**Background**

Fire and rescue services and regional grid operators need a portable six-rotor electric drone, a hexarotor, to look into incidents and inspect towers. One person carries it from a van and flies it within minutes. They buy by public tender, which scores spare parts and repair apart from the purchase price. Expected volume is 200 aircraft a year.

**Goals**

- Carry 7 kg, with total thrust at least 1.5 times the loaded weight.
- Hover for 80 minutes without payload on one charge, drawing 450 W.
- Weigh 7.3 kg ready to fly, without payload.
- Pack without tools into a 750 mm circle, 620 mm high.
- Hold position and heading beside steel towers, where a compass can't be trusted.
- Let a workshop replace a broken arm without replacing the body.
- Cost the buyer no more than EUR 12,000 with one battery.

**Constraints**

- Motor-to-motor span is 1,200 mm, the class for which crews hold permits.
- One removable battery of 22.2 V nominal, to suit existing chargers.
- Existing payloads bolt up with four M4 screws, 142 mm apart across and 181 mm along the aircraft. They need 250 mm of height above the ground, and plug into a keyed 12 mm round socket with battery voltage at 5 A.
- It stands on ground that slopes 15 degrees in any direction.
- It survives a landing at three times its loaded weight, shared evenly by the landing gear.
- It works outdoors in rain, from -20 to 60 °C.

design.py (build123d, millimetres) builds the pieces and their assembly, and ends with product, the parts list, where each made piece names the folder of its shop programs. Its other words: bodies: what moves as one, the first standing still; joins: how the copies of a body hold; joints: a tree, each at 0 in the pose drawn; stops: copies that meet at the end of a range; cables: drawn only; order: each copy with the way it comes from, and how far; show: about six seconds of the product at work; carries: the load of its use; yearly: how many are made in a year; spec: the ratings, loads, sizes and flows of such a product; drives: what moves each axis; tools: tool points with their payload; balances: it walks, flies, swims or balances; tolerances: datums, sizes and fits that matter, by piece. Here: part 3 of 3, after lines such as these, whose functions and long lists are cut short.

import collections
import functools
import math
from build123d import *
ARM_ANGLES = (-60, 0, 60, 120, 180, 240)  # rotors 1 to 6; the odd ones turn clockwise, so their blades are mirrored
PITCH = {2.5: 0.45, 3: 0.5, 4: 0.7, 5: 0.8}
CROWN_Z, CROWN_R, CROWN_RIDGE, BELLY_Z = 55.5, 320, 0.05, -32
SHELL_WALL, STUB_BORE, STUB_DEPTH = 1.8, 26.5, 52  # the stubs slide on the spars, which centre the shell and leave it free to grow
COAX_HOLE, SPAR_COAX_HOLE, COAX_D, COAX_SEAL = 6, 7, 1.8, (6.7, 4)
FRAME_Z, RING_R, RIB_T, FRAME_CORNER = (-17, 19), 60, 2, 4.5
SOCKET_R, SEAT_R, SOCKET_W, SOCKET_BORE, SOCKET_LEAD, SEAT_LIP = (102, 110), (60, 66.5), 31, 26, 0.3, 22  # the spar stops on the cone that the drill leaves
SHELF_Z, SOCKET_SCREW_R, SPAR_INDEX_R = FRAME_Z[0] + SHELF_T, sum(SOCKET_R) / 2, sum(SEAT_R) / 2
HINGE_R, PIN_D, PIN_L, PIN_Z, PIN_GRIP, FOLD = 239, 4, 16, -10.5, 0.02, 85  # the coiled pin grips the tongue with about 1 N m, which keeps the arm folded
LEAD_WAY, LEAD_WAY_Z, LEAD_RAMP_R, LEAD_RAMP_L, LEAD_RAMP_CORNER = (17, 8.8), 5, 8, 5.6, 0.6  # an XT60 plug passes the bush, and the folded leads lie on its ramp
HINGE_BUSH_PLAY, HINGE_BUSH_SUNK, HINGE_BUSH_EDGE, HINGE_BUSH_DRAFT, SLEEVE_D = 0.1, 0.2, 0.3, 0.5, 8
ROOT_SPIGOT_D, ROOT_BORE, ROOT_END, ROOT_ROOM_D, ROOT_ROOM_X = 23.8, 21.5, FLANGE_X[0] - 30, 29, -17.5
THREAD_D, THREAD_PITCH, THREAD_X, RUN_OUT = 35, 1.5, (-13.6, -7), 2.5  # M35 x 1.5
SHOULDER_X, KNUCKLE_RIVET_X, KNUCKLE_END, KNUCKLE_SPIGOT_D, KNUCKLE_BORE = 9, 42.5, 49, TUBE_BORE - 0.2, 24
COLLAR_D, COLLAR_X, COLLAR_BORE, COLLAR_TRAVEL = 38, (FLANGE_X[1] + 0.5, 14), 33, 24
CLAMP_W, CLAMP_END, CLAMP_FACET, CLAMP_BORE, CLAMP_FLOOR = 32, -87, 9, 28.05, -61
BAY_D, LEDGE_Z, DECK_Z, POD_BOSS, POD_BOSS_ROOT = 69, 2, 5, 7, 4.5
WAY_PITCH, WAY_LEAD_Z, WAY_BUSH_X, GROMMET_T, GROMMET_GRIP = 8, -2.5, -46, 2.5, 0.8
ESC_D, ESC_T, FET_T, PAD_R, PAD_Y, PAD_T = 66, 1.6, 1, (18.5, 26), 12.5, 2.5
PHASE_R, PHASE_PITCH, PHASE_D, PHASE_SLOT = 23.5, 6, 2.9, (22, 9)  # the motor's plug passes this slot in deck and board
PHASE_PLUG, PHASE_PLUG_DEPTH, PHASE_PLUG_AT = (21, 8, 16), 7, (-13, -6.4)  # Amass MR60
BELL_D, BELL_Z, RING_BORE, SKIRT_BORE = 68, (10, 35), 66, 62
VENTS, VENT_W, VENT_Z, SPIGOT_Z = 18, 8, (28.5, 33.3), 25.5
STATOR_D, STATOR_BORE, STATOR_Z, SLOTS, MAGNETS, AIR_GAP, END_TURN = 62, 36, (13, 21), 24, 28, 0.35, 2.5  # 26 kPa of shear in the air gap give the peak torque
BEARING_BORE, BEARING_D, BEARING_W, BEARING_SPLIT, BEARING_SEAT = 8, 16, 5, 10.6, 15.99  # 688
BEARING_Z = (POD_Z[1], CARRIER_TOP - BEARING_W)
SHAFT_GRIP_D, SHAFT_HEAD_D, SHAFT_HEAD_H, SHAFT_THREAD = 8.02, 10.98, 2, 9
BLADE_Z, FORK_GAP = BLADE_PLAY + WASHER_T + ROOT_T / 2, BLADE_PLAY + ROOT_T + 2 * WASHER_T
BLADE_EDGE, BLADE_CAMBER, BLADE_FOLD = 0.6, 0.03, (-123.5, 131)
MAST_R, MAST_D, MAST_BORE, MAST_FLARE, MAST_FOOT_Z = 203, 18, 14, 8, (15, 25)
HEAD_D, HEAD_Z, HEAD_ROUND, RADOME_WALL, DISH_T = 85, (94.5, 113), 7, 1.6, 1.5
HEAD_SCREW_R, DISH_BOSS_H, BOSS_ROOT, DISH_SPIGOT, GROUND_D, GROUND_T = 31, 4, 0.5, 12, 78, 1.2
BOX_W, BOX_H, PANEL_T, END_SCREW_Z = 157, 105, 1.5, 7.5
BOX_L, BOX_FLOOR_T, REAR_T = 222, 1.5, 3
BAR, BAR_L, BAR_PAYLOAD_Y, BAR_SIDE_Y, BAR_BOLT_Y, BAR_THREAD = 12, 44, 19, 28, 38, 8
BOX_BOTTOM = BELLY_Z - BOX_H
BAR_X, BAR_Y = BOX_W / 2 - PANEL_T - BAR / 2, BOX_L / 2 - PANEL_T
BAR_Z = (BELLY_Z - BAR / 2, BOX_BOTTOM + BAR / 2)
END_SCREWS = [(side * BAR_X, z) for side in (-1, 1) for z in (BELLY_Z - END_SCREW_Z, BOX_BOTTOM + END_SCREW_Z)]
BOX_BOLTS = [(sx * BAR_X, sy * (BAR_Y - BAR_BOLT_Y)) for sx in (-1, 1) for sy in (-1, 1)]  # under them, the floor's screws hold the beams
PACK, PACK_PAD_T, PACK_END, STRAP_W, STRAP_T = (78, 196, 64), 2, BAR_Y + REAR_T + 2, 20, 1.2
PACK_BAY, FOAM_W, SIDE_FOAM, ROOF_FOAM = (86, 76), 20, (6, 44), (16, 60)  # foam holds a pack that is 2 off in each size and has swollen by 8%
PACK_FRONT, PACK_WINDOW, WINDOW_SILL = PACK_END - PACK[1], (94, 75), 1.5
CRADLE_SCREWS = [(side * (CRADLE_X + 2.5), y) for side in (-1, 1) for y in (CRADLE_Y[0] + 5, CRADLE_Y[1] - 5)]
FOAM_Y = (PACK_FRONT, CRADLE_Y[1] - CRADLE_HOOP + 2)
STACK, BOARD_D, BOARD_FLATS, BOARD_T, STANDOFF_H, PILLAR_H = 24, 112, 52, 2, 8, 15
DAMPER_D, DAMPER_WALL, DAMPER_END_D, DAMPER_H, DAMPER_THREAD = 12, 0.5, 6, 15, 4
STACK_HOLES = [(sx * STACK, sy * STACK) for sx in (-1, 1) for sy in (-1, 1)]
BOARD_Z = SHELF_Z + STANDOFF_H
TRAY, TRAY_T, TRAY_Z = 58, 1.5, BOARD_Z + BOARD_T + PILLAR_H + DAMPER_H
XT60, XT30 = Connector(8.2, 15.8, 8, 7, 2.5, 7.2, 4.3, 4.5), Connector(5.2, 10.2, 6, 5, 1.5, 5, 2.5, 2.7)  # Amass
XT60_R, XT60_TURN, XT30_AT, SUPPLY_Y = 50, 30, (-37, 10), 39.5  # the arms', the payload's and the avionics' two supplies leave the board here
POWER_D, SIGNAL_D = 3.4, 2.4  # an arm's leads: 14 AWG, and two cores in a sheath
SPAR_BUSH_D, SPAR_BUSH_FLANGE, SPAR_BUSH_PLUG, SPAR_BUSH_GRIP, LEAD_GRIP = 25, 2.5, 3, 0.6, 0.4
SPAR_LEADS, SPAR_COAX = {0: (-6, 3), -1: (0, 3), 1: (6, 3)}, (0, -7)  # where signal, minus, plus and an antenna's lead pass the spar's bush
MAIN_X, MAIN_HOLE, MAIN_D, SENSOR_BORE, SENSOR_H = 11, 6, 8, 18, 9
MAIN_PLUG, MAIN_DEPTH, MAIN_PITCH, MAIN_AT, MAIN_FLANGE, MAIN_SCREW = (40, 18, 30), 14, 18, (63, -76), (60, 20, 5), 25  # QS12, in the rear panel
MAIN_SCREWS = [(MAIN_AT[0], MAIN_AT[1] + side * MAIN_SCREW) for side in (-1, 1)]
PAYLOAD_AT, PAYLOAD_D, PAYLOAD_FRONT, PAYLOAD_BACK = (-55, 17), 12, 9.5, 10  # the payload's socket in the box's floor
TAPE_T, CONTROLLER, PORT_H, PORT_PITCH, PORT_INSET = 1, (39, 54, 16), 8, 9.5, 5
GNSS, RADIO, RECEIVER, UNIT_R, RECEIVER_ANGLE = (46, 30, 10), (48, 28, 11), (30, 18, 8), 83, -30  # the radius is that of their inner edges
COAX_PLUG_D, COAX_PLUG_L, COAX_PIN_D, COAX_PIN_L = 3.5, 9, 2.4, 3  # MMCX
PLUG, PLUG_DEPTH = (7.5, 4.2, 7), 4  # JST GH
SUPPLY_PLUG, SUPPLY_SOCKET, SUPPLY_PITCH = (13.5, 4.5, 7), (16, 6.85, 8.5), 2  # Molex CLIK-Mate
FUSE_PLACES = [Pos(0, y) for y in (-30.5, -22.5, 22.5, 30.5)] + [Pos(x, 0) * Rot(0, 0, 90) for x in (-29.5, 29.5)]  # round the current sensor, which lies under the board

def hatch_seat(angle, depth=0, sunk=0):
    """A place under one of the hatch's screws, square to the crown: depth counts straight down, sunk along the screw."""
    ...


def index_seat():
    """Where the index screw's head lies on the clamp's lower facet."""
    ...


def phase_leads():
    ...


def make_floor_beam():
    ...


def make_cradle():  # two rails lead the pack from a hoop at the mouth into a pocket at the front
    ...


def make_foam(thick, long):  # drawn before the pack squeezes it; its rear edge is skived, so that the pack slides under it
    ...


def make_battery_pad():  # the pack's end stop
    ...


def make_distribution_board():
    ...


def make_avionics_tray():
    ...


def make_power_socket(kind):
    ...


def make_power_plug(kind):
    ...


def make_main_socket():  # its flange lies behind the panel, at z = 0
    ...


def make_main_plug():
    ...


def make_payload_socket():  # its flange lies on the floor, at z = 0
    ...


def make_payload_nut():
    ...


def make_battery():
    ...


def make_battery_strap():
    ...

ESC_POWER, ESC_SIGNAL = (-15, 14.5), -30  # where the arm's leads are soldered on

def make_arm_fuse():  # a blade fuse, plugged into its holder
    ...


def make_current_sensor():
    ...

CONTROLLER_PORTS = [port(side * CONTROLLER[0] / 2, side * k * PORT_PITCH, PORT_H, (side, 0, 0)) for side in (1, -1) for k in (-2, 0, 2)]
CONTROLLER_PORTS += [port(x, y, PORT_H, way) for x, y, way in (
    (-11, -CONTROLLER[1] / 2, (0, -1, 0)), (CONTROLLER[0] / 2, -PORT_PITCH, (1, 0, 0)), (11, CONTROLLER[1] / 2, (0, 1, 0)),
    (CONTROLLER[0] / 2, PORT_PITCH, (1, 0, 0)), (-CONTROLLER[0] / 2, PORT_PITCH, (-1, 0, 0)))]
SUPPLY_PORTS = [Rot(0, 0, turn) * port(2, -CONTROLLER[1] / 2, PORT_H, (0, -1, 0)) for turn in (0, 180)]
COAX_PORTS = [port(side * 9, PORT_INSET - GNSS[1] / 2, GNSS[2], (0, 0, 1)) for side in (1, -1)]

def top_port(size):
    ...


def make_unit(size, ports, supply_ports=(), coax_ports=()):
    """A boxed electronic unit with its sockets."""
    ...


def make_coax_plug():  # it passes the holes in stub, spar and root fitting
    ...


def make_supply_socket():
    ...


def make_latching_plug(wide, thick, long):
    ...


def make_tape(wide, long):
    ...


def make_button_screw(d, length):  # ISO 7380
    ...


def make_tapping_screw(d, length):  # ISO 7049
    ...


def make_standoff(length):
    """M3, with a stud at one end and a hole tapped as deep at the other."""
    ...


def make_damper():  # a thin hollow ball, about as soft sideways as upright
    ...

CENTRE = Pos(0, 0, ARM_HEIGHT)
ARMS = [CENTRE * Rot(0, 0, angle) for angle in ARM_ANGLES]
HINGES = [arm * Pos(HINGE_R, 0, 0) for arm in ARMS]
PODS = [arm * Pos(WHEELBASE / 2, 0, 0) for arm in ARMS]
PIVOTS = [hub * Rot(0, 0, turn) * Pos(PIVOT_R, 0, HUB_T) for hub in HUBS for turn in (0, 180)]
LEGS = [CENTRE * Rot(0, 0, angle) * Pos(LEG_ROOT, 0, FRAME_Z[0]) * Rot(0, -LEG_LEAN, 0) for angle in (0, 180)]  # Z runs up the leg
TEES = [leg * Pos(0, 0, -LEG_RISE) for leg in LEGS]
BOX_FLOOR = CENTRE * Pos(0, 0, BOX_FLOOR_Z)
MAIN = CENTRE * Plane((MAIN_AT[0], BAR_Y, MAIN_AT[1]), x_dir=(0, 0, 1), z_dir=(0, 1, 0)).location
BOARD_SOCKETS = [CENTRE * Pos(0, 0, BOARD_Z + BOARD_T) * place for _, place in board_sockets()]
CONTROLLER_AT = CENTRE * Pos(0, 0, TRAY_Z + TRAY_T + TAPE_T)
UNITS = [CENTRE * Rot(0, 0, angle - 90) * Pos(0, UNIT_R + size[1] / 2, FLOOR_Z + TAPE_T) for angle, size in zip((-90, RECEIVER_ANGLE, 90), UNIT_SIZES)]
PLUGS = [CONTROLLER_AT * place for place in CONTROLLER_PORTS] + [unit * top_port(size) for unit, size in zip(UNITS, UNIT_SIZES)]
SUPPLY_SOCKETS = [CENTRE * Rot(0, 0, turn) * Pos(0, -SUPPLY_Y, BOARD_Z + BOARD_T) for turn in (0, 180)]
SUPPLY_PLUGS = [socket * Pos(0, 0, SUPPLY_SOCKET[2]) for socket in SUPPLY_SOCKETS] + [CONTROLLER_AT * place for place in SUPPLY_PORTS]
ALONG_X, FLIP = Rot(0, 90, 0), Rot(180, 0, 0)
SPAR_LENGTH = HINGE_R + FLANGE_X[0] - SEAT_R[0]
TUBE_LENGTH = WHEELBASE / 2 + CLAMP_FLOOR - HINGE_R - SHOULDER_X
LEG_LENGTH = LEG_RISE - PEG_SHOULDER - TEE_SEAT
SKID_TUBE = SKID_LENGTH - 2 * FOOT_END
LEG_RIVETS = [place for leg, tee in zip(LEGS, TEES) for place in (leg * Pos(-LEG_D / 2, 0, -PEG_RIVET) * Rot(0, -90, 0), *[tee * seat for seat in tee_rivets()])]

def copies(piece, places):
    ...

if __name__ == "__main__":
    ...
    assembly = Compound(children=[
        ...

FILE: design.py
        *copies(make_floor_beam(), [CENTRE * Pos(0, y, BOX_BOTTOM + BAR) for _, y in BOX_BOLTS[:2]]),  # Floor beam
        *copies(make_button_screw(4, 16), [BOX_FLOOR * Pos(x, y) for x, y in BOX_BOLTS]),  # Floor screw
        *copies(make_button_screw(3, 8), [CENTRE * Pos(sx * BOX_W / 2, sy * (BAR_Y - BAR_SIDE_Y), z) * Rot(0, 90 * sx, 0) for sx in (-1, 1) for sy in (-1, 1) for z in BAR_Z]),  # Side screw

        *copies(make_button_screw(3, 8), [CENTRE * Pos(x, -BAR_Y - PANEL_T, z) * Rot(90, 0, 0) for x, z in END_SCREWS]),  # Front screw
        *copies(make_button_screw(3, 8), [CENTRE * Pos(x, BAR_Y + REAR_T, z) * Rot(-90, 0, 0) for x, z in END_SCREWS + MAIN_SCREWS]),  # Rear screw
        BOX_FLOOR * make_cradle(),  # Battery cradle-1
        *copies(make_tapping_screw(2.9, 9.5), [BOX_FLOOR * Pos(x, y, -BOX_FLOOR_T) * FLIP for x, y in CRADLE_SCREWS]),  # Cradle screw
        BOX_FLOOR * Pos(0, PACK_FRONT, PACK[2] / 2) * Rot(90, 0, 0) * make_battery_pad(),  # Battery pad-1
        *copies(make_foam(*SIDE_FOAM), [BOX_FLOOR * Pos(side * PACK_BAY[0] / 2, y, PACK[2] / 2) * Rot(0, side * 90, 0) for side in (-1, 1) for y in FOAM_Y]),  # Side foam
        *copies(make_foam(*ROOF_FOAM), [BOX_FLOOR * Pos(0, y, PACK_BAY[1]) for y in FOAM_Y]),  # Roof foam
        BOX_FLOOR * Pos(0, PACK_END) * make_battery(),  # Battery-1
        BOX_FLOOR * Pos(0, 0, PACK[2] / 2) * make_battery_strap(),  # Battery strap-1
        MAIN * make_main_socket(),  # Battery socket-1
        MAIN * Pos(0, 0, REAR_T) * make_main_plug(),  # Battery plug-1
        BOX_FLOOR * Pos(*PAYLOAD_AT) * make_payload_socket(),  # Payload socket-1
        BOX_FLOOR * Pos(*PAYLOAD_AT, -BOX_FLOOR_T) * make_payload_nut(),  # Payload socket nut-1

        *copies(make_standoff(STANDOFF_H), [CENTRE * Pos(x, y, SHELF_Z) for x, y in STACK_HOLES]),  # Board standoff
        CENTRE * Pos(0, 0, BOARD_Z) * make_distribution_board(),  # Distribution board-1
        CENTRE * Pos(MAIN_X, 0, BOARD_Z) * make_current_sensor(),  # Current sensor-1
        *copies(make_power_socket(XT60), BOARD_SOCKETS[:-1]),  # Arm socket
        BOARD_SOCKETS[-1] * make_power_socket(XT30),  # Payload supply socket-1
        *copies(make_supply_socket(), SUPPLY_SOCKETS),  # Supply socket
        *copies(make_arm_fuse(), [CENTRE * Pos(0, 0, BOARD_Z + BOARD_T) * place for place in FUSE_PLACES]),  # Arm fuse
        *copies(make_power_plug(XT60), [s * Pos(0, 0, XT60.high) for s in BOARD_SOCKETS[:-1]]),  # Arm plug
        BOARD_SOCKETS[-1] * Pos(0, 0, XT30.high) * make_power_plug(XT30),  # Payload supply plug-1
        *copies(make_standoff(PILLAR_H), [CENTRE * Pos(x, y, BOARD_Z + BOARD_T) for x, y in STACK_HOLES]),  # Tray standoff
        *copies(make_damper(), [CENTRE * Pos(x, y, TRAY_Z - DAMPER_H) for x, y in STACK_HOLES]),  # Tray damper
        CENTRE * Pos(0, 0, TRAY_Z) * make_avionics_tray(),  # Avionics tray-1
        *copies(make_button_screw(3, 5), [CENTRE * Pos(x, y, TRAY_Z + TRAY_T) for x, y in STACK_HOLES]),  # Tray screw
        *copies(make_tape(28, 16), [u * Pos(0, 0, -TAPE_T) for u in (*UNITS, CONTROLLER_AT * Pos(0, -14), CONTROLLER_AT * Pos(0, 14))]),  # Mounting tape
        CONTROLLER_AT * make_unit(CONTROLLER, CONTROLLER_PORTS, SUPPLY_PORTS),  # Flight controller-1
        UNITS[0] * make_unit(RADIO, [top_port(RADIO)]),  # Telemetry radio-1
        UNITS[1] * make_unit(RECEIVER, [top_port(RECEIVER)]),  # Control receiver-1
        UNITS[2] * make_unit(GNSS, [top_port(GNSS)], coax_ports=COAX_PORTS),  # GNSS receiver-1
        *copies(make_coax_plug(), [UNITS[2] * place for place in COAX_PORTS]),  # Coax plug
        *copies(make_latching_plug(*PLUG), PLUGS),  # Signal plug
        *copies(make_latching_plug(*SUPPLY_PLUG), SUPPLY_PLUGS),  # Supply plug
    ])


# ======================================================================================== product

def at(place, x=0, y=0, z=0):
    return [round(v, 3) for v in (place * Pos(x, y, z)).position]


def way(place, x=0, y=0, z=0):
    return [round(v, 5) for v in ((place * Pos(x, y, z)).position - place.position).normalized()]


def named(piece, count, group=0):
    """The copies of a piece in one of its groups of that count (those of one arm, mast or leg)."""
    return [f"{piece}-{group * count + k + 1}" for k in range(count)]


def made(folder, material, finish, *threads):
    return {"folder": folder, "material": material, "finish": finish, **({"threads": list(threads)} if threads else {})}


def bought(name, material, finish, grams, *threads, **more):
    return {"bought": name, "material": material, "finish": finish, "grams": grams, **({"threads": list(threads)} if threads else {}), **more}


def standard(name, finish="blackened steel"):
    return {"bought": name, "finish": finish}


def thread(d, start, end, male=False, pitch=None):
    return {"male": male, "d": d, "pitch": pitch or PITCH[d], "from": list(start), "to": list(end)}


def standoff(length, grams):
    return bought(f"male-female hexagon standoff M3 x {length} + 6, 5.5 across flats, aluminium", "aluminium", "aluminium", grams,
                  thread(3, (0, 0, -0.75), (0, 0, -6), True), thread(3, (0, 0, length), (0, 0, length - 6)))


def blades(k):
    return named("Propeller blade CCW" if k % 2 else "Propeller blade CW", 2, k // 2)


RED, BLACK, CARBON = "#e62a24 paint", "#26262e anodised", "#34333f plastic"
MOTOR = "frameless outrunner motor 6208, 24 slots, 28 magnets, 5 turns a tooth in star, 320 KV, 22.2 V, 42 A, 0.8 N m"
RIVET = "blind rivet 3.2 x {}, dome, stainless, ISO 15983"
PAYLOAD_SOCKET = "keyed circular panel socket, 12 mm, 4 female contacts, 125 V, 5 A"
AL_6061, AL_7075, LAMINATE = "aluminium 6061-T6", "aluminium 7075-T6", "phenolic laminate"

# All screws into metal are locked: those of hatch, avionics tray, spars, pod covers and legs, which are undone in service, with a nylon patch, the rest with medium thread lock
pieces = {
    "Shell": made("shell", "PA6", RED),
    "Hatch": made("hatch", "PC", RED),
    "Hatch gasket": bought("self-adhesive neoprene foam tape 4 x 2.4", "foam", "black rubber", 1.5),
    "Rivet nut": bought("closed-end blind rivet nut M3, flat head, sheet 2-3.5, stainless", "stainless steel 304", "stainless steel", 1.4, thread(3, (0, 0, -5.5), (0, 0, -11))),
    "Hatch screw": standard("ISO7380 M3x12"),
    "Centre frame": made("centre_frame", AL_7075, BLACK),
    "Spar tube": bought(f"roll-wrapped carbon fibre tube 26 x 24, with 45 degree plies and a glass skin, ground, {SPAR_LENGTH} long, drilled", "carbon fibre", CARBON, 19.5),
    "Spar clamp screw": standard("ISO4762 M3x25"),
    "Spar index screw": standard("ISO7380 M3x8", "stainless steel"),
    "Spar bush": made("spar_bush", "silicone", "black rubber"),
    "Stub seal": bought("closed-cell silicone sponge ring 25.4 x 30 x 7", "foam", "#e62a24 rubber", 0.4),
    "Root fitting": made("root_fitting", AL_7075, RED, thread(THREAD_D, (THREAD_X[0], 0, 0), (THREAD_X[1], 0, 0), True, THREAD_PITCH)),
    "Spar rivet": bought("blind rivet 3.2 x 6, countersunk, stainless, ISO 15984", "stainless steel 304", "stainless steel", 0.45),
    "Hinge bush": made("hinge_bush", "PA6", "black plastic"),
    "Collar O-ring": standard("ORING 32x1.5", "black rubber"),
    "Hinge pin": bought("coiled spring pin ISO 8748 4 x 16, heavy duty, stainless", "stainless steel 420", "stainless steel", 1.15),
    "Knuckle": made("knuckle", AL_7075, BLACK),
    "Collar": made("collar", AL_6061, "#9493a0 anodised", thread(THREAD_D, (THREAD_X[0], 0, 0), (THREAD_X[1], 0, 0), False, THREAD_PITCH)),
    "Tube O-ring": standard("ORING 28x1.5", "black rubber"),
    "Arm tube": bought(f"roll-wrapped carbon fibre tube 28 x 26, ground, {TUBE_LENGTH:.0f} long, drilled", "carbon fibre", CARBON, 38),
    "Knuckle rivet": bought(RIVET.format(6), "stainless steel 304", "stainless steel", 0.55),
    "Motor pod": made("motor_pod", AL_6061, BLACK),
    "Pod clamp screw": standard("ISO4762 M3x16"),
    "Index screw": standard("ISO7380 M3x4"),
    "Speed controller": bought("sensorless FOC speed controller 6S 25.2 V 50 A, round, coated, with navigation light", "FR4", "green", 32),
    "Thermal pad": made("thermal_pad", "silicone", "light blue rubber"),
    "Phase grommet": made("phase_grommet", "silicone", "black rubber"),
    "Cable bush": made("cable_bush", "silicone", "black rubber"),
    "Phase plug": bought("connector MR60, three poles, cable plug, 60 A", "PA6", "yellow plastic", 3.5),
    "Light lens": made("light_lens", "PC", "#ff5a50 plastic"),
    "Pod cover": made("pod_cover", "PA6-GF30", "#26262e plastic"),
    "Cover screw": standard("ISO4762 M2.5x8"),
    "Stator carrier": made("stator_carrier", AL_6061, BLACK),
    "Motor screw": standard("ISO7380 M3x8"),
    "Stator stack": bought(MOTOR, "laminated silicon steel", "steel", 63),
    "Stator windings": bought(MOTOR, "copper, varnished", "copper", 42),
    "Magnet ring": bought(MOTOR, "steel ring with neodymium magnets", "#26262e paint", 48),
    "Balancing putty": bought("epoxy balancing putty", "epoxy", "blue plastic", 0.1),
    "Bearing outer ring": standard("BEARING 688", "steel"),
    "Bearing inner ring": standard("BEARING 688", "steel"),
    "Bearing shim": bought("shim ring 8 x 10 x 0.5, stainless", "stainless steel 304", "stainless steel", 0.1),
    "Rotor shaft": made("rotor_shaft", "stainless steel 303", "stainless steel"),
    "Shaft washer": standard("ISO7089 M5", "stainless steel"),
    "Shaft screw": standard("ISO7380 M5x8"),
    "Rotor bell": made("rotor_bell", AL_6061, BLACK),
    "Propeller hub": made("propeller_hub", AL_7075, "#45444f anodised"),
    "Hub screw": standard("ISO4762 M3x8"),
    "Pivot bush": made("pivot_bush", "stainless steel 303", "stainless steel"),
    "Pivot O-ring": standard("ORING 10x2.5", "black rubber"),
    "Friction washer": bought("ptfe washer 6.2 x 18 x 0.5", "PTFE", "dark grey plastic", 0.25),
    "Propeller blade CW": made("blade_cw", "PA6-GF30", "#3c3b49 plastic"),
    "Propeller blade CCW": made("blade_ccw", "PA6-GF30", "#3c3b49 plastic"),
    "Hub plate": made("hub_plate", AL_7075, "#777686 anodised"),
    "Pivot screw": standard("ISO10642 M4x14", "stainless steel"),
    "Coax seal": bought("slit single-wire seal for a 6 mm hole and a 1.8 mm lead", "silicone", "blue rubber", 0.2),
    "Antenna mast": made("antenna_mast", "PA12", RED),
    "Mast clamp": made("mast_clamp", "PA12", RED),
    "Mast screw": standard("TAPPING 2.9x13", "stainless steel"),
    "Antenna base": made("antenna_base", "ASA", "#e62a24 plastic"),
    "GNSS antenna": bought("active dual-band GNSS patch antenna on a 78 mm ground plane, 3.3 V", "ceramic on FR4", "beige", 42),
    "Radome": made("radome", "ASA", "#e62a24 plastic"),
    "Radome screw": standard("TAPPING 2.2x9.5", "stainless steel"),
    "Leg plug": made("leg_plug", AL_7075, BLACK),
    "Leg screw": standard("ISO4762 M4x12"),
    "Leg tube": bought(f"roll-wrapped carbon fibre tube 20 x 18, ground, {LEG_LENGTH:.0f} long, drilled", "carbon fibre", CARBON, 37),
    "Tee": made("tee", "aluminium A356", "#1e1e24 paint"),
    "Skid tube": bought(f"roll-wrapped carbon fibre tube 16 x 14, {SKID_TUBE} long, drilled", "carbon fibre", CARBON, 29),
    "Leg rivet": bought(RIVET.format(8), "stainless steel 304", "stainless steel", 0.65),
    "Skid pad": made("skid_pad", "rubber EPDM", "#55545f rubber"),
    "Corner bar": made("corner_bar", AL_6061, BLACK),
    "Box spacer": bought("aluminium round spacer M4 x 15, plain, outside 8", "aluminium", "plain aluminium", 1.45),
    "Box bolt": standard("ISO7380 M4x30"),
    "Box side": made("box_side", LAMINATE, "#424152 plastic"),
    "Box front": made("box_front", LAMINATE, "#424152 plastic"),
    "Box rear": made("box_rear", LAMINATE, "#424152 plastic"),
    "Box floor": made("box_floor", LAMINATE, "#424152 plastic"),
    "Floor beam": made("floor_beam", AL_6061, BLACK),
    "Floor screw": standard("ISO7380 M4x16"),
    "Side screw": standard("ISO7380 M3x8"),
    "Front screw": standard("ISO7380 M3x8"),
    "Rear screw": standard("ISO7380 M3x8"),
    "Battery cradle": made("battery_cradle", "PA12", "black plastic"),
    "Cradle screw": standard("TAPPING 2.9x9.5", "stainless steel"),
    "Battery pad": made("battery_pad", "foam", "black rubber"),
    "Side foam": bought("self-adhesive soft polyurethane foam strip 20 x 6 with a slip film, 44 long", "foam", "grey rubber", 0.3),
    "Roof foam": bought("self-adhesive soft polyurethane foam strip 20 x 16 with a slip film, 60 long", "foam", "grey rubber", 0.8),
    "Battery": bought("semi-solid lithium-ion battery 6S, 22.2 V 27 Ah, with protection board and thermistor", "lithium-ion cells", "dark blue plastic", 2250),
    "Battery strap": bought("hook-and-loop battery strap 20 x 650", "fabric", "black fabric", 11, flexible=True),
    "Battery socket": bought("anti-spark connector QS12, 250 A, panel socket", "PA6", "black plastic", 30,
                             *[thread(3, (side * MAIN_SCREW, 0, 0), (side * MAIN_SCREW, 0, -MAIN_FLANGE[2])) for side in (-1, 1)]),
    "Battery plug": bought("anti-spark connector QS12, 250 A, cable plug", "PA6", "yellow plastic", 28),
    "Payload socket": bought(PAYLOAD_SOCKET, "zinc alloy, nickel plated", "nickel", 6.2, thread(PAYLOAD_D, (0, 0, 0), (0, 0, -PAYLOAD_FRONT), True, 1)),
    "Payload socket nut": bought(PAYLOAD_SOCKET, "brass, nickel plated", "nickel", 1, thread(PAYLOAD_D, (0, 0, 0), (0, 0, -2), False, 1)),
    "Current sensor": bought("Hall ring current sensor 300 A, 5 V", "PBT", "blue plastic", 12),
    "Board standoff": standoff(STANDOFF_H, 0.57),
    "Distribution board": made("distribution_board", "FR4", "green"),
    "Arm socket": bought("connector XT60, female, for a board, 60 A", "PA6", "yellow plastic", 3.5),
    "Payload supply socket": bought("connector XT30, female, for a board, 15 A", "PA6", "yellow plastic", 1),
    "Arm fuse": bought("blade fuse 40 A 32 V, ISO 8820-3, in a holder for a board", "PA6", "orange plastic", 4),
    "Supply socket": bought("Molex CLIK-Mate 2.0 socket, 6-way, 3 A a contact, upright, for a board", "PA6", "white plastic", 0.8),
    "Arm plug": bought("connector XT60, male cable plug, 60 A", "PA6", "yellow plastic", 3.5),
    "Payload supply plug": bought("connector XT30, male cable plug, 15 A", "PA6", "yellow plastic", 1),
    "Tray standoff": standoff(PILLAR_H, 1.06),
    # The tray rings at 13 Hz: it passes 40% of the arms' flapping at 24 to 27 Hz, and a tenth or less of the rotors' 43 to 160
    "Tray damper": bought("hollow silicone ball mount 12 x 15 M3, 0.09 N/mm, stud 5 mm and tapped hole", "silicone", "white rubber", 1.2,
                          thread(3, (0, 0, 0), (0, 0, -5), True), thread(3, (0, 0, DAMPER_H), (0, 0, DAMPER_H - DAMPER_THREAD))),
    "Avionics tray": made("avionics_tray", LAMINATE, CARBON),
    "Tray screw": standard("ISO7380 M3x5"),
    "Mounting tape": bought("double-sided foam tape pad 28 x 16 x 1", "foam", "grey rubber", 0.3),
    "Flight controller": bought("flight controller with three inertial units, two barometers and two redundant supply inputs, 5 V 2.5 W", "ABS", "orange plastic", 42),
    "Telemetry radio": bought("telemetry radio 900 MHz with internal antenna, 5 V 1 W", "ABS", "grey plastic", 22),
    "Control receiver": bought("control receiver 2.4 GHz with internal antenna, 5 V 0.5 W", "ABS", "black plastic", 7),
    "GNSS receiver": bought("dual-antenna RTK GNSS receiver, 5 V 1 W", "ABS", "grey plastic", 26),
    "Coax plug": bought("MMCX coaxial plug, straight", "brass", "gold", 0.5),
    "Signal plug": bought("JST GH latching plug", "PA6", "white plastic", 0.2),
    "Supply plug": bought("Molex CLIK-Mate 2.0 latching plug, 6-way, 3 A a contact", "PA6", "white plastic", 0.6),
}

bodies, joints, stops, drives, joins = {"frame": ["Shell-1"]}, [], [], [], []
for k, (hinge, pod) in enumerate(zip(HINGES, PODS)):
    n = k + 1
    arm, collar, rotor = f"arm {n}", f"collar {n}", f"rotor {n}"
    bodies[arm] = [f"{p}-{n}" for p in ("Knuckle", "Arm tube", "Knuckle rivet", "Motor pod", "Index screw", "Speed controller", "Phase grommet", "Cable bush", "Phase plug", "Light lens",
                                        "Pod cover", "Stator carrier", "Stator stack", "Stator windings")]
    bodies[arm] += [c for p in ("Pod clamp screw", "Thermal pad", "Bearing outer ring") for c in named(p, 2, k)] + named("Cover screw", 4, k) + named("Motor screw", 4, k)
    bodies[arm] += named("Hinge bush", 2, k)[1:]
    bodies[collar] = [f"Collar-{n}", f"Tube O-ring-{n}"]
    bodies[rotor] = [f"{p}-{n}" for p in ("Rotor bell", "Magnet ring", "Balancing putty", "Rotor shaft", "Bearing shim", "Shaft washer", "Shaft screw", "Propeller hub", "Hub plate")]
    bodies[rotor] += [c for p in ("Bearing inner ring", "Hub screw", "Pivot bush", "Pivot O-ring", "Pivot screw") for c in named(p, 2, k)] + named("Friction washer", 4, k)
    undone = 360 * COLLAR_TRAVEL / THREAD_PITCH  # the collar leaves its thread after four turns and then slides on its O-ring; all is given as turns
    joints += [
        {"name": arm, "type": "hinge", "on": "frame", "moves": arm, "at": at(hinge, z=PIN_Z), "axis": way(hinge, y=1), "range": [0, FOLD],
         "after": {collar: undone}, "holds_by": [f"Hinge pin-{n}", f"Knuckle-{n}"]},
        {"name": collar, "type": "screw", "on": arm, "moves": collar, "at": at(hinge), "axis": way(hinge, x=1), "pitch": THREAD_PITCH, "range": [0, undone], "comes_out": True},
        {"name": rotor, "type": "hinge", "on": arm, "moves": rotor, "at": at(pod, z=sum(STATOR_Z) / 2), "axis": [0, 0, 1 if k % 2 else -1]}]
    for j, blade in enumerate(blades(k)):
        name = f"blade {n}{'ab'[j]}"
        bodies[name] = [blade]
        joints.append({"name": name, "type": "hinge", "on": rotor, "moves": name, "at": at(PIVOTS[2 * k + j], z=BLADE_Z), "axis": [0, 0, 1 if k % 2 else -1],
                       "range": list(BLADE_FOLD), "holds_by": [f"Friction washer-{4 * k + 2 * j + 2}", blade]})
    stops.append({"joint": arm, "at": FOLD, "between": [f"Knuckle-{n}", f"Root fitting-{n}"]})
    drives.append({"joint": rotor, "by": [f"Stator stack-{n}", f"Magnet ring-{n}"], "rated": 0.8, "peak": 1.25, "speed": 4800 * 6, "brake": False})
    joins += [[f"{a}-{n}", f"{b}-{n}", how] for a, b, how in (
        ("Arm tube", "Knuckle", "glue"), ("Motor pod", "Arm tube", "clamp"), ("Stator stack", "Stator carrier", "glue"),
        ("Knuckle rivet", "Knuckle", "crimp"), ("Phase grommet", "Motor pod", "press"), ("Cable bush", "Motor pod", "press"), ("Phase plug", "Speed controller", "press"),
        ("Rotor shaft", "Rotor bell", "press"), ("Magnet ring", "Rotor bell", "glue"), ("Balancing putty", "Rotor bell", "glue"), ("Arm plug", "Arm socket", "press"),
        ("Spar tube", "Root fitting", "glue"), ("Spar rivet", "Root fitting", "crimp"), ("Stub seal", "Spar tube", "press"))]
    joins += [[f"Hinge pin-{n}", f"Root fitting-{n}", "press"], [f"Rivet nut-{n}", "Shell-1", "crimp"], [f"Arm socket-{n}", "Distribution board-1", "solder"], [f"Arm fuse-{n}", "Distribution board-1", "solder"]]
    joins += [["Centre frame-1", f"Spar tube-{n}", "clamp"], [f"Spar bush-{n}", "Centre frame-1", "press"]]
    joins += [[bush, f"{half}-{n}", "glue"] for bush, half in zip(named("Hinge bush", 2, k), ("Root fitting", "Knuckle"))]
    joins += [[pad, f"Motor pod-{n}", "glue"] for pad in named("Thermal pad", 2, k)]  # self-adhesive on one face
    joins += [[ring, f"Stator carrier-{n}", "press"] for ring in named("Bearing outer ring", 2, k)]  # with retaining compound, which holds them when hot
    joins += [[ring, f"Rotor shaft-{n}", "press"] for ring in named("Bearing inner ring", 2, k)]  # a push fit, js6, kept by the shaft's screw

UNIT_NAMES = ["Telemetry radio-1", "Control receiver-1", "GNSS receiver-1"]
joins += [["Hatch gasket-1", "Shell-1", "glue"], ["Current sensor-1", "Distribution board-1", "glue"], ["Battery pad-1", "Battery cradle-1", "glue"],
          ["Battery plug-1", "Battery socket-1", "press"], ["Payload supply plug-1", "Payload supply socket-1", "press"]]
joins += [[socket, "Distribution board-1", "solder"] for socket in (*named("Supply socket", 2), "Payload supply socket-1")]
joins += [[foam, "Battery cradle-1", "glue"] for foam in named("Side foam", 4) + named("Roof foam", 2)]
joins += [["Battery strap-1", "Battery cradle-1", "tie"]]  # drawn tight and closed by hook and loop
joins += [[tape, other, "glue"] for tape, unit, under in zip(named("Mounting tape", 5), UNIT_NAMES + ["Flight controller-1"] * 2, ["Shell-1"] * 3 + ["Avionics tray-1"] * 2) for other in (unit, under)]
joins += [[plug, unit, "press"] for plug, unit in zip(named("Signal plug", len(PLUGS)), ["Flight controller-1"] * len(CONTROLLER_PORTS) + UNIT_NAMES)]
joins += [[plug, unit, "press"] for plug, unit in zip(named("Supply plug", 4), named("Supply socket", 2) + ["Flight controller-1"] * 2)]
for k in range(2):
    n, rivets = k + 1, named("Leg rivet", 3, k)
    joins += [[f"Antenna mast-{n}", "Shell-1", "clamp"], [f"Mast clamp-{n}", "Shell-1", "clamp"], [f"Antenna base-{n}", f"Antenna mast-{n}", "glue"]]
    joins += [[f"Coax seal-{n}", "Shell-1", "press"], [f"Coax plug-{n}", "GNSS receiver-1", "press"]]
    for rivet, outer, inner in zip(rivets, ("Leg tube", "Tee", "Tee"), ("Leg plug", "Leg tube", "Skid tube")):
        joins += [[f"{outer}-{n}", f"{inner}-{n}", "glue"], [rivet, f"{inner}-{n}", "crimp"]]
    joins += [[pad, f"Skid tube-{n}", "press"] for pad in named("Skid pad", 2, k)]


# Supply: one 22.2 V rail from the pack, by 6 AWG leads through the 250 A anti-spark plug and the 300 A current sensor to the distribution
# board: 28 A hovering empty, 68 A with the full payload, 175 A at full thrust on a full pack, 210 A at most. The pack's protection board
# cuts a short circuit in the main leads, and a 40 A fuse on the distribution board cuts one in an arm. Each speed controller is set to 4,800 rpm and 35 A from the pack
# at most, which it takes by a 14 AWG pair, and has a two-core signal lead from the flight controller; their plugs pass through the arm.
# It feeds its light, and gives its motor up to 42 A by an MR60 plug and three 14 AWG leads.
# The board has two separate 5 V, 3 A converters, each fused at 2 A before and behind. Each feeds one of the flight
# controller's two inputs by two 22 AWG wires and contacts each way, and alone carries the 1.2 A of the controller and, through it, the radios
# and the satellite receiver with its two antennas (four wires each), and the current sensor. The payload's socket has the pack's voltage
# behind a 5 A fuse, and a serial pair.
# The rotors have no brake or encoder. The transmitter's kill switch ends the signals; the battery plug, pulled by hand at the box's rear, isolates all.
def lead(d, finish, *points):
    """A cable through (body, place, point, direction)."""
    return {"d": d, "finish": finish, "through": [[body, at(place, *p), way(place, *to)] for body, place, p, to in points]}


def over_hinge(k, y=0, z=0):
    """The way through both bushes, so far from the middle of the leads' sleeve."""
    stations = [("frame", ROOT_END), ("frame", -LEAD_RAMP_L), (f"arm {k + 1}", LEAD_RAMP_L), (f"arm {k + 1}", KNUCKLE_END)]
    return [(body, HINGES[k], (x, y, LEAD_WAY_Z + z), (1, 0, 0)) for body, x in stations]


def along_arm(k, side):
    """A lead's way from the spar's bush over the hinge pin into the pod. In the tube it lies in loose coils, which give the 21 mm that folding takes and draw it back."""
    out, arm, pitch = (1, 0, 0), f"arm {k + 1}", (COIL_X[1] - COIL_X[0]) / COILS
    points = through(ARMS[k], *[((x, *SPAR_LEADS[side]), out) for x in (MOUTH_R, SEAT_R[1])]) + over_hinge(k, side * POWER_D / 2, -1 if side else 1.5)
    points += [(arm, HINGES[k] * Rot(90 * j - 120 * side, 0, 0), (COIL_X[0] + pitch * j / 4, 0, COIL_R), (pitch, -2 * math.pi * COIL_R, 0)) for j in range(4 * COILS + 1)]
    return points + [(arm, PODS[k], (x, side * WAY_PITCH, WAY_LEAD_Z), out) for x in (CLAMP_FLOOR, WAY_BUSH_X + GROMMET_T)]


def down_to_spar(k, side, top):
    """A lead's way straight down beside the board's flat, where it turns into the spar."""
    (y, z), x = SPAR_LEADS[side], RISE_R[side]
    return through(ARMS[k], ((x, y, top), IN), ((x, y, z + MOUTH_R - x), IN))


def through(place, *points):
    return [("frame", place, point, to) for point, to in points]


COILS, COIL_R, COIL_X = 3, 8, (84, 266)
MOUTH_R, RISE_R = RING_R - RIB_T - SPAR_BUSH_FLANGE, {0: 48, -1: 45, 1: 41.5}  # out of the spar's bush, signal, minus and plus turn upward
OUT, IN, PLUG_END = (0, 0, 1), (0, 0, -1), (0, 0, PLUG[2] - PLUG_DEPTH)
POLES = ((1, "red rubber"), (-1, "black rubber"))
cables = []
for k in range(6):
    arm, plug_top, terminal_z = f"arm {k + 1}", 2 * XT60.high + XT60.nose, LEDGE_Z - ESC_T - 2.8
    for side, colour in POLES:
        y = side * XT60.pitch / 2
        cables.append(lead(POWER_D, colour, *through(BOARD_SOCKETS[k], ((0, y, plug_top), OUT)), *down_to_spar(k, side, BOARD_Z + BOARD_T + plug_top), *along_arm(k, side),
                           (arm, PODS[k], (ESC_POWER[0], side * ESC_POWER[1], terminal_z), (1, 0, 0))))
    cables.append(lead(SIGNAL_D, "white rubber", ("frame", PLUGS[k], PLUG_END, OUT), *down_to_spar(k, 0, TRAY_Z - 4), *along_arm(k, 0), (arm, PODS[k], (ESC_SIGNAL, 0, terminal_z), (1, 0, 0))))
    cables.append(lead(SLEEVE_D, "black fabric", *over_hinge(k)))  # a braided polyester sleeve round the three, bound at its ends with heat-shrink tube
    for x, y in phase_leads():
        z = LEDGE_Z + PHASE_PLUG_AT[1]
        cables.append(lead(PHASE_D, "black rubber", (arm, PODS[k], (x, y, STATOR_Z[0] - END_TURN - 0.5), IN), (arm, PODS[k], (x, y, DECK_Z), IN), (arm, PODS[k], (x - DECK_Z + z, y, z), (-1, 0, 0)),
                           (arm, PODS[k], (PHASE_PLUG_AT[0] + PHASE_PLUG[2] - PHASE_PLUG_DEPTH, y, z), (-1, 0, 0))))
for side, colour in POLES:
    pole, plug_back, x = side * MAIN_PITCH / 2, REAR_T + MAIN_PLUG[2], side * 5 - 10
    cables.append(lead(MAIN_D, colour, ("frame", BOX_FLOOR, (x, PACK_END, PACK[2] - 8), (0, 1, 0)), ("frame", BOX_FLOOR, (x, PACK_END + 30, PACK[2] - 8), (0, 1, 0)),
                       ("frame", MAIN, (pole, (x - MAIN_AT[0]) / 2, plug_back + (MAIN_AT[0] - x) / 2), (0, 1, 0)), ("frame", MAIN, (pole, 0, plug_back), IN)))
    rise = [((55, 38, -52), (-0.6, -1, 0.6)), ((33, 13, -37), (-1, -0.7, 0.6))] if side > 0 else [((62, 26, -70), (-0.1, -1, 0.6)), ((42, -10, -43), (-1, -0.4, 0.45))]
    cables.append(lead(MAIN_D, colour, ("frame", MAIN, (pole, 0, -MAIN_PLUG[2]), IN), *through(CENTRE, *rise, ((side * MAIN_X, 0, BOARD_Z), OUT))))
    y, plug_top = side * XT30.pitch / 2, 2 * XT30.high + XT30.nose
    x, drop = XT30_AT[0] - PAYLOAD_AT[0], XT30_AT[1] - PAYLOAD_AT[1] + side
    cables.append(lead(1.8, colour, *through(BOARD_SOCKETS[-1], ((0, y, plug_top), OUT), ((x, drop, plug_top), IN), ((x, drop, BELLY_Z), IN)),
                       ("frame", BOX_FLOOR * Pos(*PAYLOAD_AT), (1.5, -1.5 * side, PAYLOAD_BACK), IN)))
x, y = PAYLOAD_AT[0], PAYLOAD_AT[1] + 3.2
cables.append(lead(SIGNAL_D, "white rubber", ("frame", PLUGS[10], PLUG_END, OUT), *through(CENTRE, ((x, y, FRAME_Z[1]), IN), ((x, y, BELLY_Z), IN)),
                   ("frame", BOX_FLOOR * Pos(*PAYLOAD_AT), (-1.5, 1, PAYLOAD_BACK), IN)))
for socket, port_plug in zip(SUPPLY_PLUGS[:2], SUPPLY_PLUGS[2:]):  # two wires for 5 V, one for the pack's measured voltage and two for the return
    for pin, colour in ((1, "red rubber"), (2, "red rubber"), (4, "white rubber"), (5, "black rubber"), (6, "black rubber")):
        end = ((pin - 3.5) * SUPPLY_PITCH, 0, PLUG_END[2])
        cables.append(lead(1.3, colour, ("frame", socket, end, OUT), ("frame", socket, (end[0] + 1, -3, TRAY_Z - 8), OUT), ("frame", port_plug, end, IN)))
for x, colour in ((1.5, "red rubber"), (0, "white rubber"), (-1.5, "black rubber")):  # supply, measured value and return of the current sensor
    run = [((MAIN_X + x, 18, BOARD_Z - 5), (0, 1, 0)), ((10 + x, 50, BOARD_Z - 5), (0, 1, 0)), ((10 + x, 57.5, BOARD_Z + 3), OUT), ((14 + x, 55, TRAY_Z - 2), (0.3, -0.3, 1)), ((34 + x, 22, TRAY_Z + 14), (0, -1, 0))]
    cables.append(lead(1.2, colour, *through(CENTRE, *run), ("frame", PLUGS[9], (-x, 0, PLUG_END[2]), IN)))
for x, colour in ((2.1, "red rubber"), (0.7, "yellow rubber"), (-0.7, "white rubber"), (-2.1, "black rubber")):  # supply, transmit, receive and return of the radios and the satellite receiver
    for j, turn in enumerate((-1, -1, 1)):
        cables.append(lead(1.2, colour, ("frame", PLUGS[11 + j], (x, 0, PLUG_END[2]), OUT), ("frame", PLUGS[11 + j], (x, -14, TRAY_Z - FRAME_Z[0] + 6), (0, -1, 0.4)),
                           ("frame", PLUGS[6 + j], (turn * x, 0, PLUG_END[2]), IN)))
for side, place in zip((1, -1), COAX_PORTS):  # antenna leads
    inward, low = (-1, 0, 0), BELLY_Z + 8
    run = [((MAST_R, 0, HEAD_Z[0] + DISH_BOSS_H), IN), ((MAST_R, 0, STUB_BORE / 2), IN), ((MAST_R - 6, -side * 5, 6), (-1, -side * 0.5, -0.4)), ((170, -side * 8, -4), inward),
           ((SEAT_R[1], *SPAR_COAX), inward), ((MOUTH_R, *SPAR_COAX), inward), ((48, 0, -15), IN), ((46, 9, low), (-0.5, 1, 0)), ((9, 70, low), (0, 1, 0)), ((8, 77, FRAME_Z[0]), OUT), ((8, 77, SHELF_Z + 1), OUT)]
    cables.append(lead(COAX_D, "black rubber", *through(CENTRE, *[((side * x, y, z), (side * u, v, w)) for (x, y, z), (u, v, w) in run]), ("frame", UNITS[2] * place, (0, 0, COAX_PLUG_L), IN)))


def put(what, source=None, travel=30, **more):
    return {"put": [what] if isinstance(what, str) else what, **({"from": list(source), "travel": travel} if source else {}), **more}


def group(name, *steps):
    return {"group": name, "steps": list(steps)}


order = [put("Shell-1")]
order += [put(f"Rivet nut-{k + 1}", way(hatch_seat(angle), z=1), 16) for k, angle in enumerate(ARM_ANGLES)]
for tape, unit, place in zip(named("Mounting tape", 3), UNIT_NAMES, UNITS):  # they go down through the mouth, and then outward under the hatch's ledge
    order += [group(unit[:-2].lower(), put(unit), put(tape, IN, 5)), put(f"@{unit[:-2].lower()}", path=[[0, 0, 5], [20 * v for v in way(place, y=-1)], [0, 0, 85]])]
order += [put("Centre frame-1", OUT, 80)]
for k, arm in enumerate(ARMS):
    n, inward = k + 1, way(arm, x=-1)
    order += [group(f"spar {n}", put(f"Root fitting-{n}"), put(named("Hinge bush", 2, k)[0], way(arm, x=1), 15), put(f"Spar tube-{n}", inward, 35), put(f"Spar rivet-{n}", IN, 10),
                    put(f"Stub seal-{n}", inward, SPAR_LENGTH + 5)),
              put(f"@spar {n}", way(arm, x=1), SPAR_LENGTH + 5), put(f"Spar index screw-{n}", OUT, 12),
              put(f"Spar clamp screw-{n}", path=[[26 * v for v in way(arm, y=1)], [0, 0, 7], [40 * v for v in inward], [0, 0, 60]])]

for k, (leg, tee) in enumerate(zip(LEGS, TEES)):
    n, pads = k + 1, named("Skid pad", 2, k)
    order += [group(f"leg {n}", put(f"Leg tube-{n}"), put(f"Leg plug-{n}", way(leg, z=1), 50), put(f"Tee-{n}", way(tee, z=-1), 40), put(f"Skid tube-{n}", way(tee, y=1), 240),
                    *[put(rivet, way(place, z=1), 10) for rivet, place in zip(named("Leg rivet", 3, k), LEG_RIVETS[3 * k:])], put(pads[0], way(tee, y=-1)), put(pads[1], way(tee, y=1))),
              put(f"@leg {n}", IN, 20), put(named("Leg screw", 4, k), IN, 25)]
FRONT, REAR = (0, -1, 0), (0, 1, 0)
order += [group("cradle", put("Battery cradle-1"), put("Battery pad-1", IN, 75), put(named("Roof foam", 2), IN, 80),
                put(named("Side foam", 2), (1, 0, 0), 10), put(named("Side foam", 2, 1), (-1, 0, 0), 10))]
order += [group("box", put("Box floor-1"), put(named("Floor beam", 2), IN, 10), put(named("Corner bar", 4, 1), IN, 10), put(named("Floor screw", 4), OUT, 20),
                put("Payload socket-1", OUT, 12), put("Payload socket nut-1", IN, 10), put("@cradle", OUT, 10), put(named("Cradle screw", 4), IN, 12),
                put("Box side-1", (-1, 0, 0), 10), put("Box side-2", (1, 0, 0), 10),
                put(named("Corner bar", 4), OUT, 15), *[put(named("Side screw", 4, k), (side, 0, 0), 10) for k, side in enumerate((-1, 1))],
                put("Box front-1", FRONT, 10), put(named("Front screw", 4), FRONT, 10), put(named("Box spacer", 4), OUT, 10)),
          put("@box", IN, 20), put(named("Box bolt", 4), OUT, 70), put(named("Board standoff", 4), OUT, 70)]
order += [  # The main leads and their socket are soldered to the board on the bench. The socket drops through the belly's window, and is screwed to the rear panel outside the box
    group("board", put("Distribution board-1"), put([*named("Arm socket", 6), *named("Arm fuse", 6), *named("Supply socket", 2), "Payload supply socket-1"], OUT, 10), put("Current sensor-1", IN, 10)), put("@board", OUT, 70),
    group("rear", put("Box rear-1"), put("Battery socket-1", FRONT, 10), put(named("Rear screw", 6)[4:], REAR, 10)), put("@rear", REAR, 40), put(named("Rear screw", 4), REAR, 10),
    put(named("Tray standoff", 4), OUT, 60), put(named("Tray damper", 4), OUT, 50), put("Avionics tray-1", OUT, 40), put(named("Tray screw", 4), OUT, 40),
    put(named("Mounting tape", 5)[3:], OUT, 40), put("Flight controller-1", OUT, 40)]
for k, arm in enumerate(ARMS):
    n, out, side = k + 1, way(arm, x=1), way(arm, y=1)
    outer, inner = named("Bearing outer ring", 2, k), named("Bearing inner ring", 2, k)
    order += [
        group(f"tube {n}", put(f"Knuckle-{n}"), put(named("Hinge bush", 2, k)[1], way(arm, x=-1), 15), put(f"Arm tube-{n}", out, 45)),
        put(f"Collar O-ring-{n}", out), put(f"@tube {n}", out), put(f"Hinge pin-{n}", side),
        group(f"collar {n}", put(f"Collar-{n}"), put(f"Tube O-ring-{n}", way(arm, x=-1))), put(f"@collar {n}", out, TUBE_LENGTH + 40), put(f"Knuckle rivet-{n}", IN, 10),
        group(f"bell {n}", put(f"Rotor bell-{n}"), put(f"Rotor shaft-{n}", OUT, 35), put(f"Magnet ring-{n}", IN), put(f"Balancing putty-{n}", IN)),  # balanced on its shaft
        # A tubular anvil reaches through the empty lower seat and backs the upper bearing's inner ring while the shaft goes in. The lower bearing
        # follows under a sleeve that bears on both its rings, with the carrier's foot in a collet and the shaft's head on an anvil, so no ball is loaded
        group(f"motor {n}", put(f"Stator carrier-{n}"), put([outer[1], inner[1]], OUT, 12),
              put([f"Stator stack-{n}", f"Stator windings-{n}"], OUT, 20), put(f"Bearing shim-{n}", OUT, 5), put(f"@bell {n}", OUT),
              put([outer[0], inner[0]], IN, 12), put(f"Shaft washer-{n}", IN, 8), put(f"Shaft screw-{n}", IN, 12)),
        group(f"pod {n}", put(f"Motor pod-{n}"), put(f"@motor {n}", OUT, 10), put(named("Motor screw", 4, k), IN), put(f"Phase grommet-{n}", IN, 25), put(named("Thermal pad", 2, k), IN),
              put(f"Speed controller-{n}", IN), put(f"Phase plug-{n}", path=[[(PHASE_PLUG_DEPTH + 1) * v for v in out], [0, 0, -15]]),
              put(f"Cable bush-{n}", way(arm, x=-1), 46), put(f"Light lens-{n}", IN, 15), put(f"Pod cover-{n}", IN, 15), put(named("Cover screw", 4, k), IN, 20)),
        put(f"@pod {n}", out, 35), put(f"Index screw-{n}", way(PODS[k] * index_seat(), z=1), 10), put(named("Pod clamp screw", 2, k), side, 20)]  # the pod's leads go ahead of it, plugs first
for k in range(2):
    n = k + 1
    order += [group(f"mast {n}", put(f"Antenna mast-{n}"), put(f"Antenna base-{n}", OUT, 15), put(f"GNSS antenna-{n}", OUT, 10), put(f"Radome-{n}", OUT, 20), put(named("Radome screw", 3, k), IN, 14)),
              put(f"Coax seal-{n}", OUT, 8), put(f"@mast {n}", OUT), put(f"Mast clamp-{n}", IN), put(named("Mast screw", 2, k), IN)]
order += [put(f"Spar bush-{k + 1}", path=[[(SPAR_BUSH_PLUG + 0.2) * v for v in way(arm, x=-1)], [0, 0, 70]]) for k, arm in enumerate(ARMS)]
order += [put([*named("Arm plug", 6), "Payload supply plug-1"], OUT, 60)]
order += [put(f"Coax plug-{j + 1}", OUT, 90) for j in range(len(COAX_PORTS))]
order += [put(f"Signal plug-{j + 1}", way(place, z=1), 8) for j, place in enumerate(PLUGS)]
order += [put(f"Supply plug-{j + 1}", way(place, z=1), 8) for j, place in enumerate(SUPPLY_PLUGS)]
order += [put("Hatch gasket-1", OUT), put("Hatch-1", OUT)]
order += [put(f"Hatch screw-{k + 1}", way(hatch_seat(angle), z=1), 16) for k, angle in enumerate(ARM_ANGLES)]
for k in range(6):  # Blades come as matched pairs. Each rotor is then run on its arm, trimmed to ROTOR_UNBALANCE with a vibration meter, and hub and bell are marked together
    n, washers = k + 1, named("Friction washer", 4, k)
    order += [group(f"propeller {n}", put(f"Propeller hub-{n}"), put(named("Pivot bush", 2, k), OUT, 10), put(named("Pivot O-ring", 2, k), OUT, 10), put(washers[0::2], OUT, 10),
                    put(blades(k), OUT, 15), put(washers[1::2], OUT, 10), put(f"Hub plate-{n}", OUT, 10), put(named("Pivot screw", 2, k), OUT, 18)),
              put(f"@propeller {n}", OUT), put(named("Hub screw", 2, k), OUT, 22)]
order += [put("Battery-1", REAR, 200), put("Battery strap-1", in_place="tied"), put("Battery plug-1", REAR, 20)]

# After the flight the blades are laid along the arms, the collars undone and the arms folded down
stowed = {f"collar {n}": undone for n in range(1, 7)}
stowed |= {f"blade {n}{blade}": side * (-1) ** n * 90 for n in range(1, 7) for blade, side in (("a", 1), ("b", -1))}

product = {
    "name": "Lightweight hexarotor UAV",
    "yearly": 200,
    "pieces": pieces,
    "bodies": bodies,
    "joins": joins,
    "joints": joints,
    "stops": stops,
    "drives": drives,
    "tools": [{"on": "Corner bar-5", "at": at(CENTRE, z=BOX_BOTTOM), "payload_kg": 7}],  # the payload bolts to the free M4 threads under the four lower bars
    "carries": [{"on": named("Corner bar", 4, 1), "newtons": 69}],
    "balances": True,
    "tolerances": {
        "Rotor shaft": {"features": [{"at": [BEARING_BORE / 2, 0, sum(STATOR_Z) / 2], "size": "js6"}, {"at": [SHAFT_GRIP_D / 2, 0, sum(VENT_Z) / 2], "size": "js6"},
                                     {"at": [SHAFT_HEAD_D / 2, 0, BELL_Z[1] + SHAFT_HEAD_H / 3], "size": "js6"}]},
        "Rotor bell": {"features": [{"at": [BEARING_BORE / 2, 0, sum(VENT_Z) / 2], "size": "H6"}]},
        "Stator carrier": {"features": [{"at": [BEARING_SEAT / 2, 0, z + BEARING_W / 2], "size": "JS7"} for z in BEARING_Z]}},
    "cables": cables,
    "order": order,
    "show": [*[{"move": {f"rotor {n}": turn for n in range(1, 7)}, "seconds": seconds, "steady": True} for turn, seconds in ((360, 1.2), (1440, 1.2), (3600, 1.6))],
             {"move": stowed, "seconds": 1}, {"move": {f"arm {n}": FOLD for n in range(1, 7)}, "seconds": 1.5}],
    "spec": {"grams": 7300, "volts": 22.2, "watts": 450, "run_hours": 1.33, "use": "outdoor", "celsius": [-20, 60]},
}
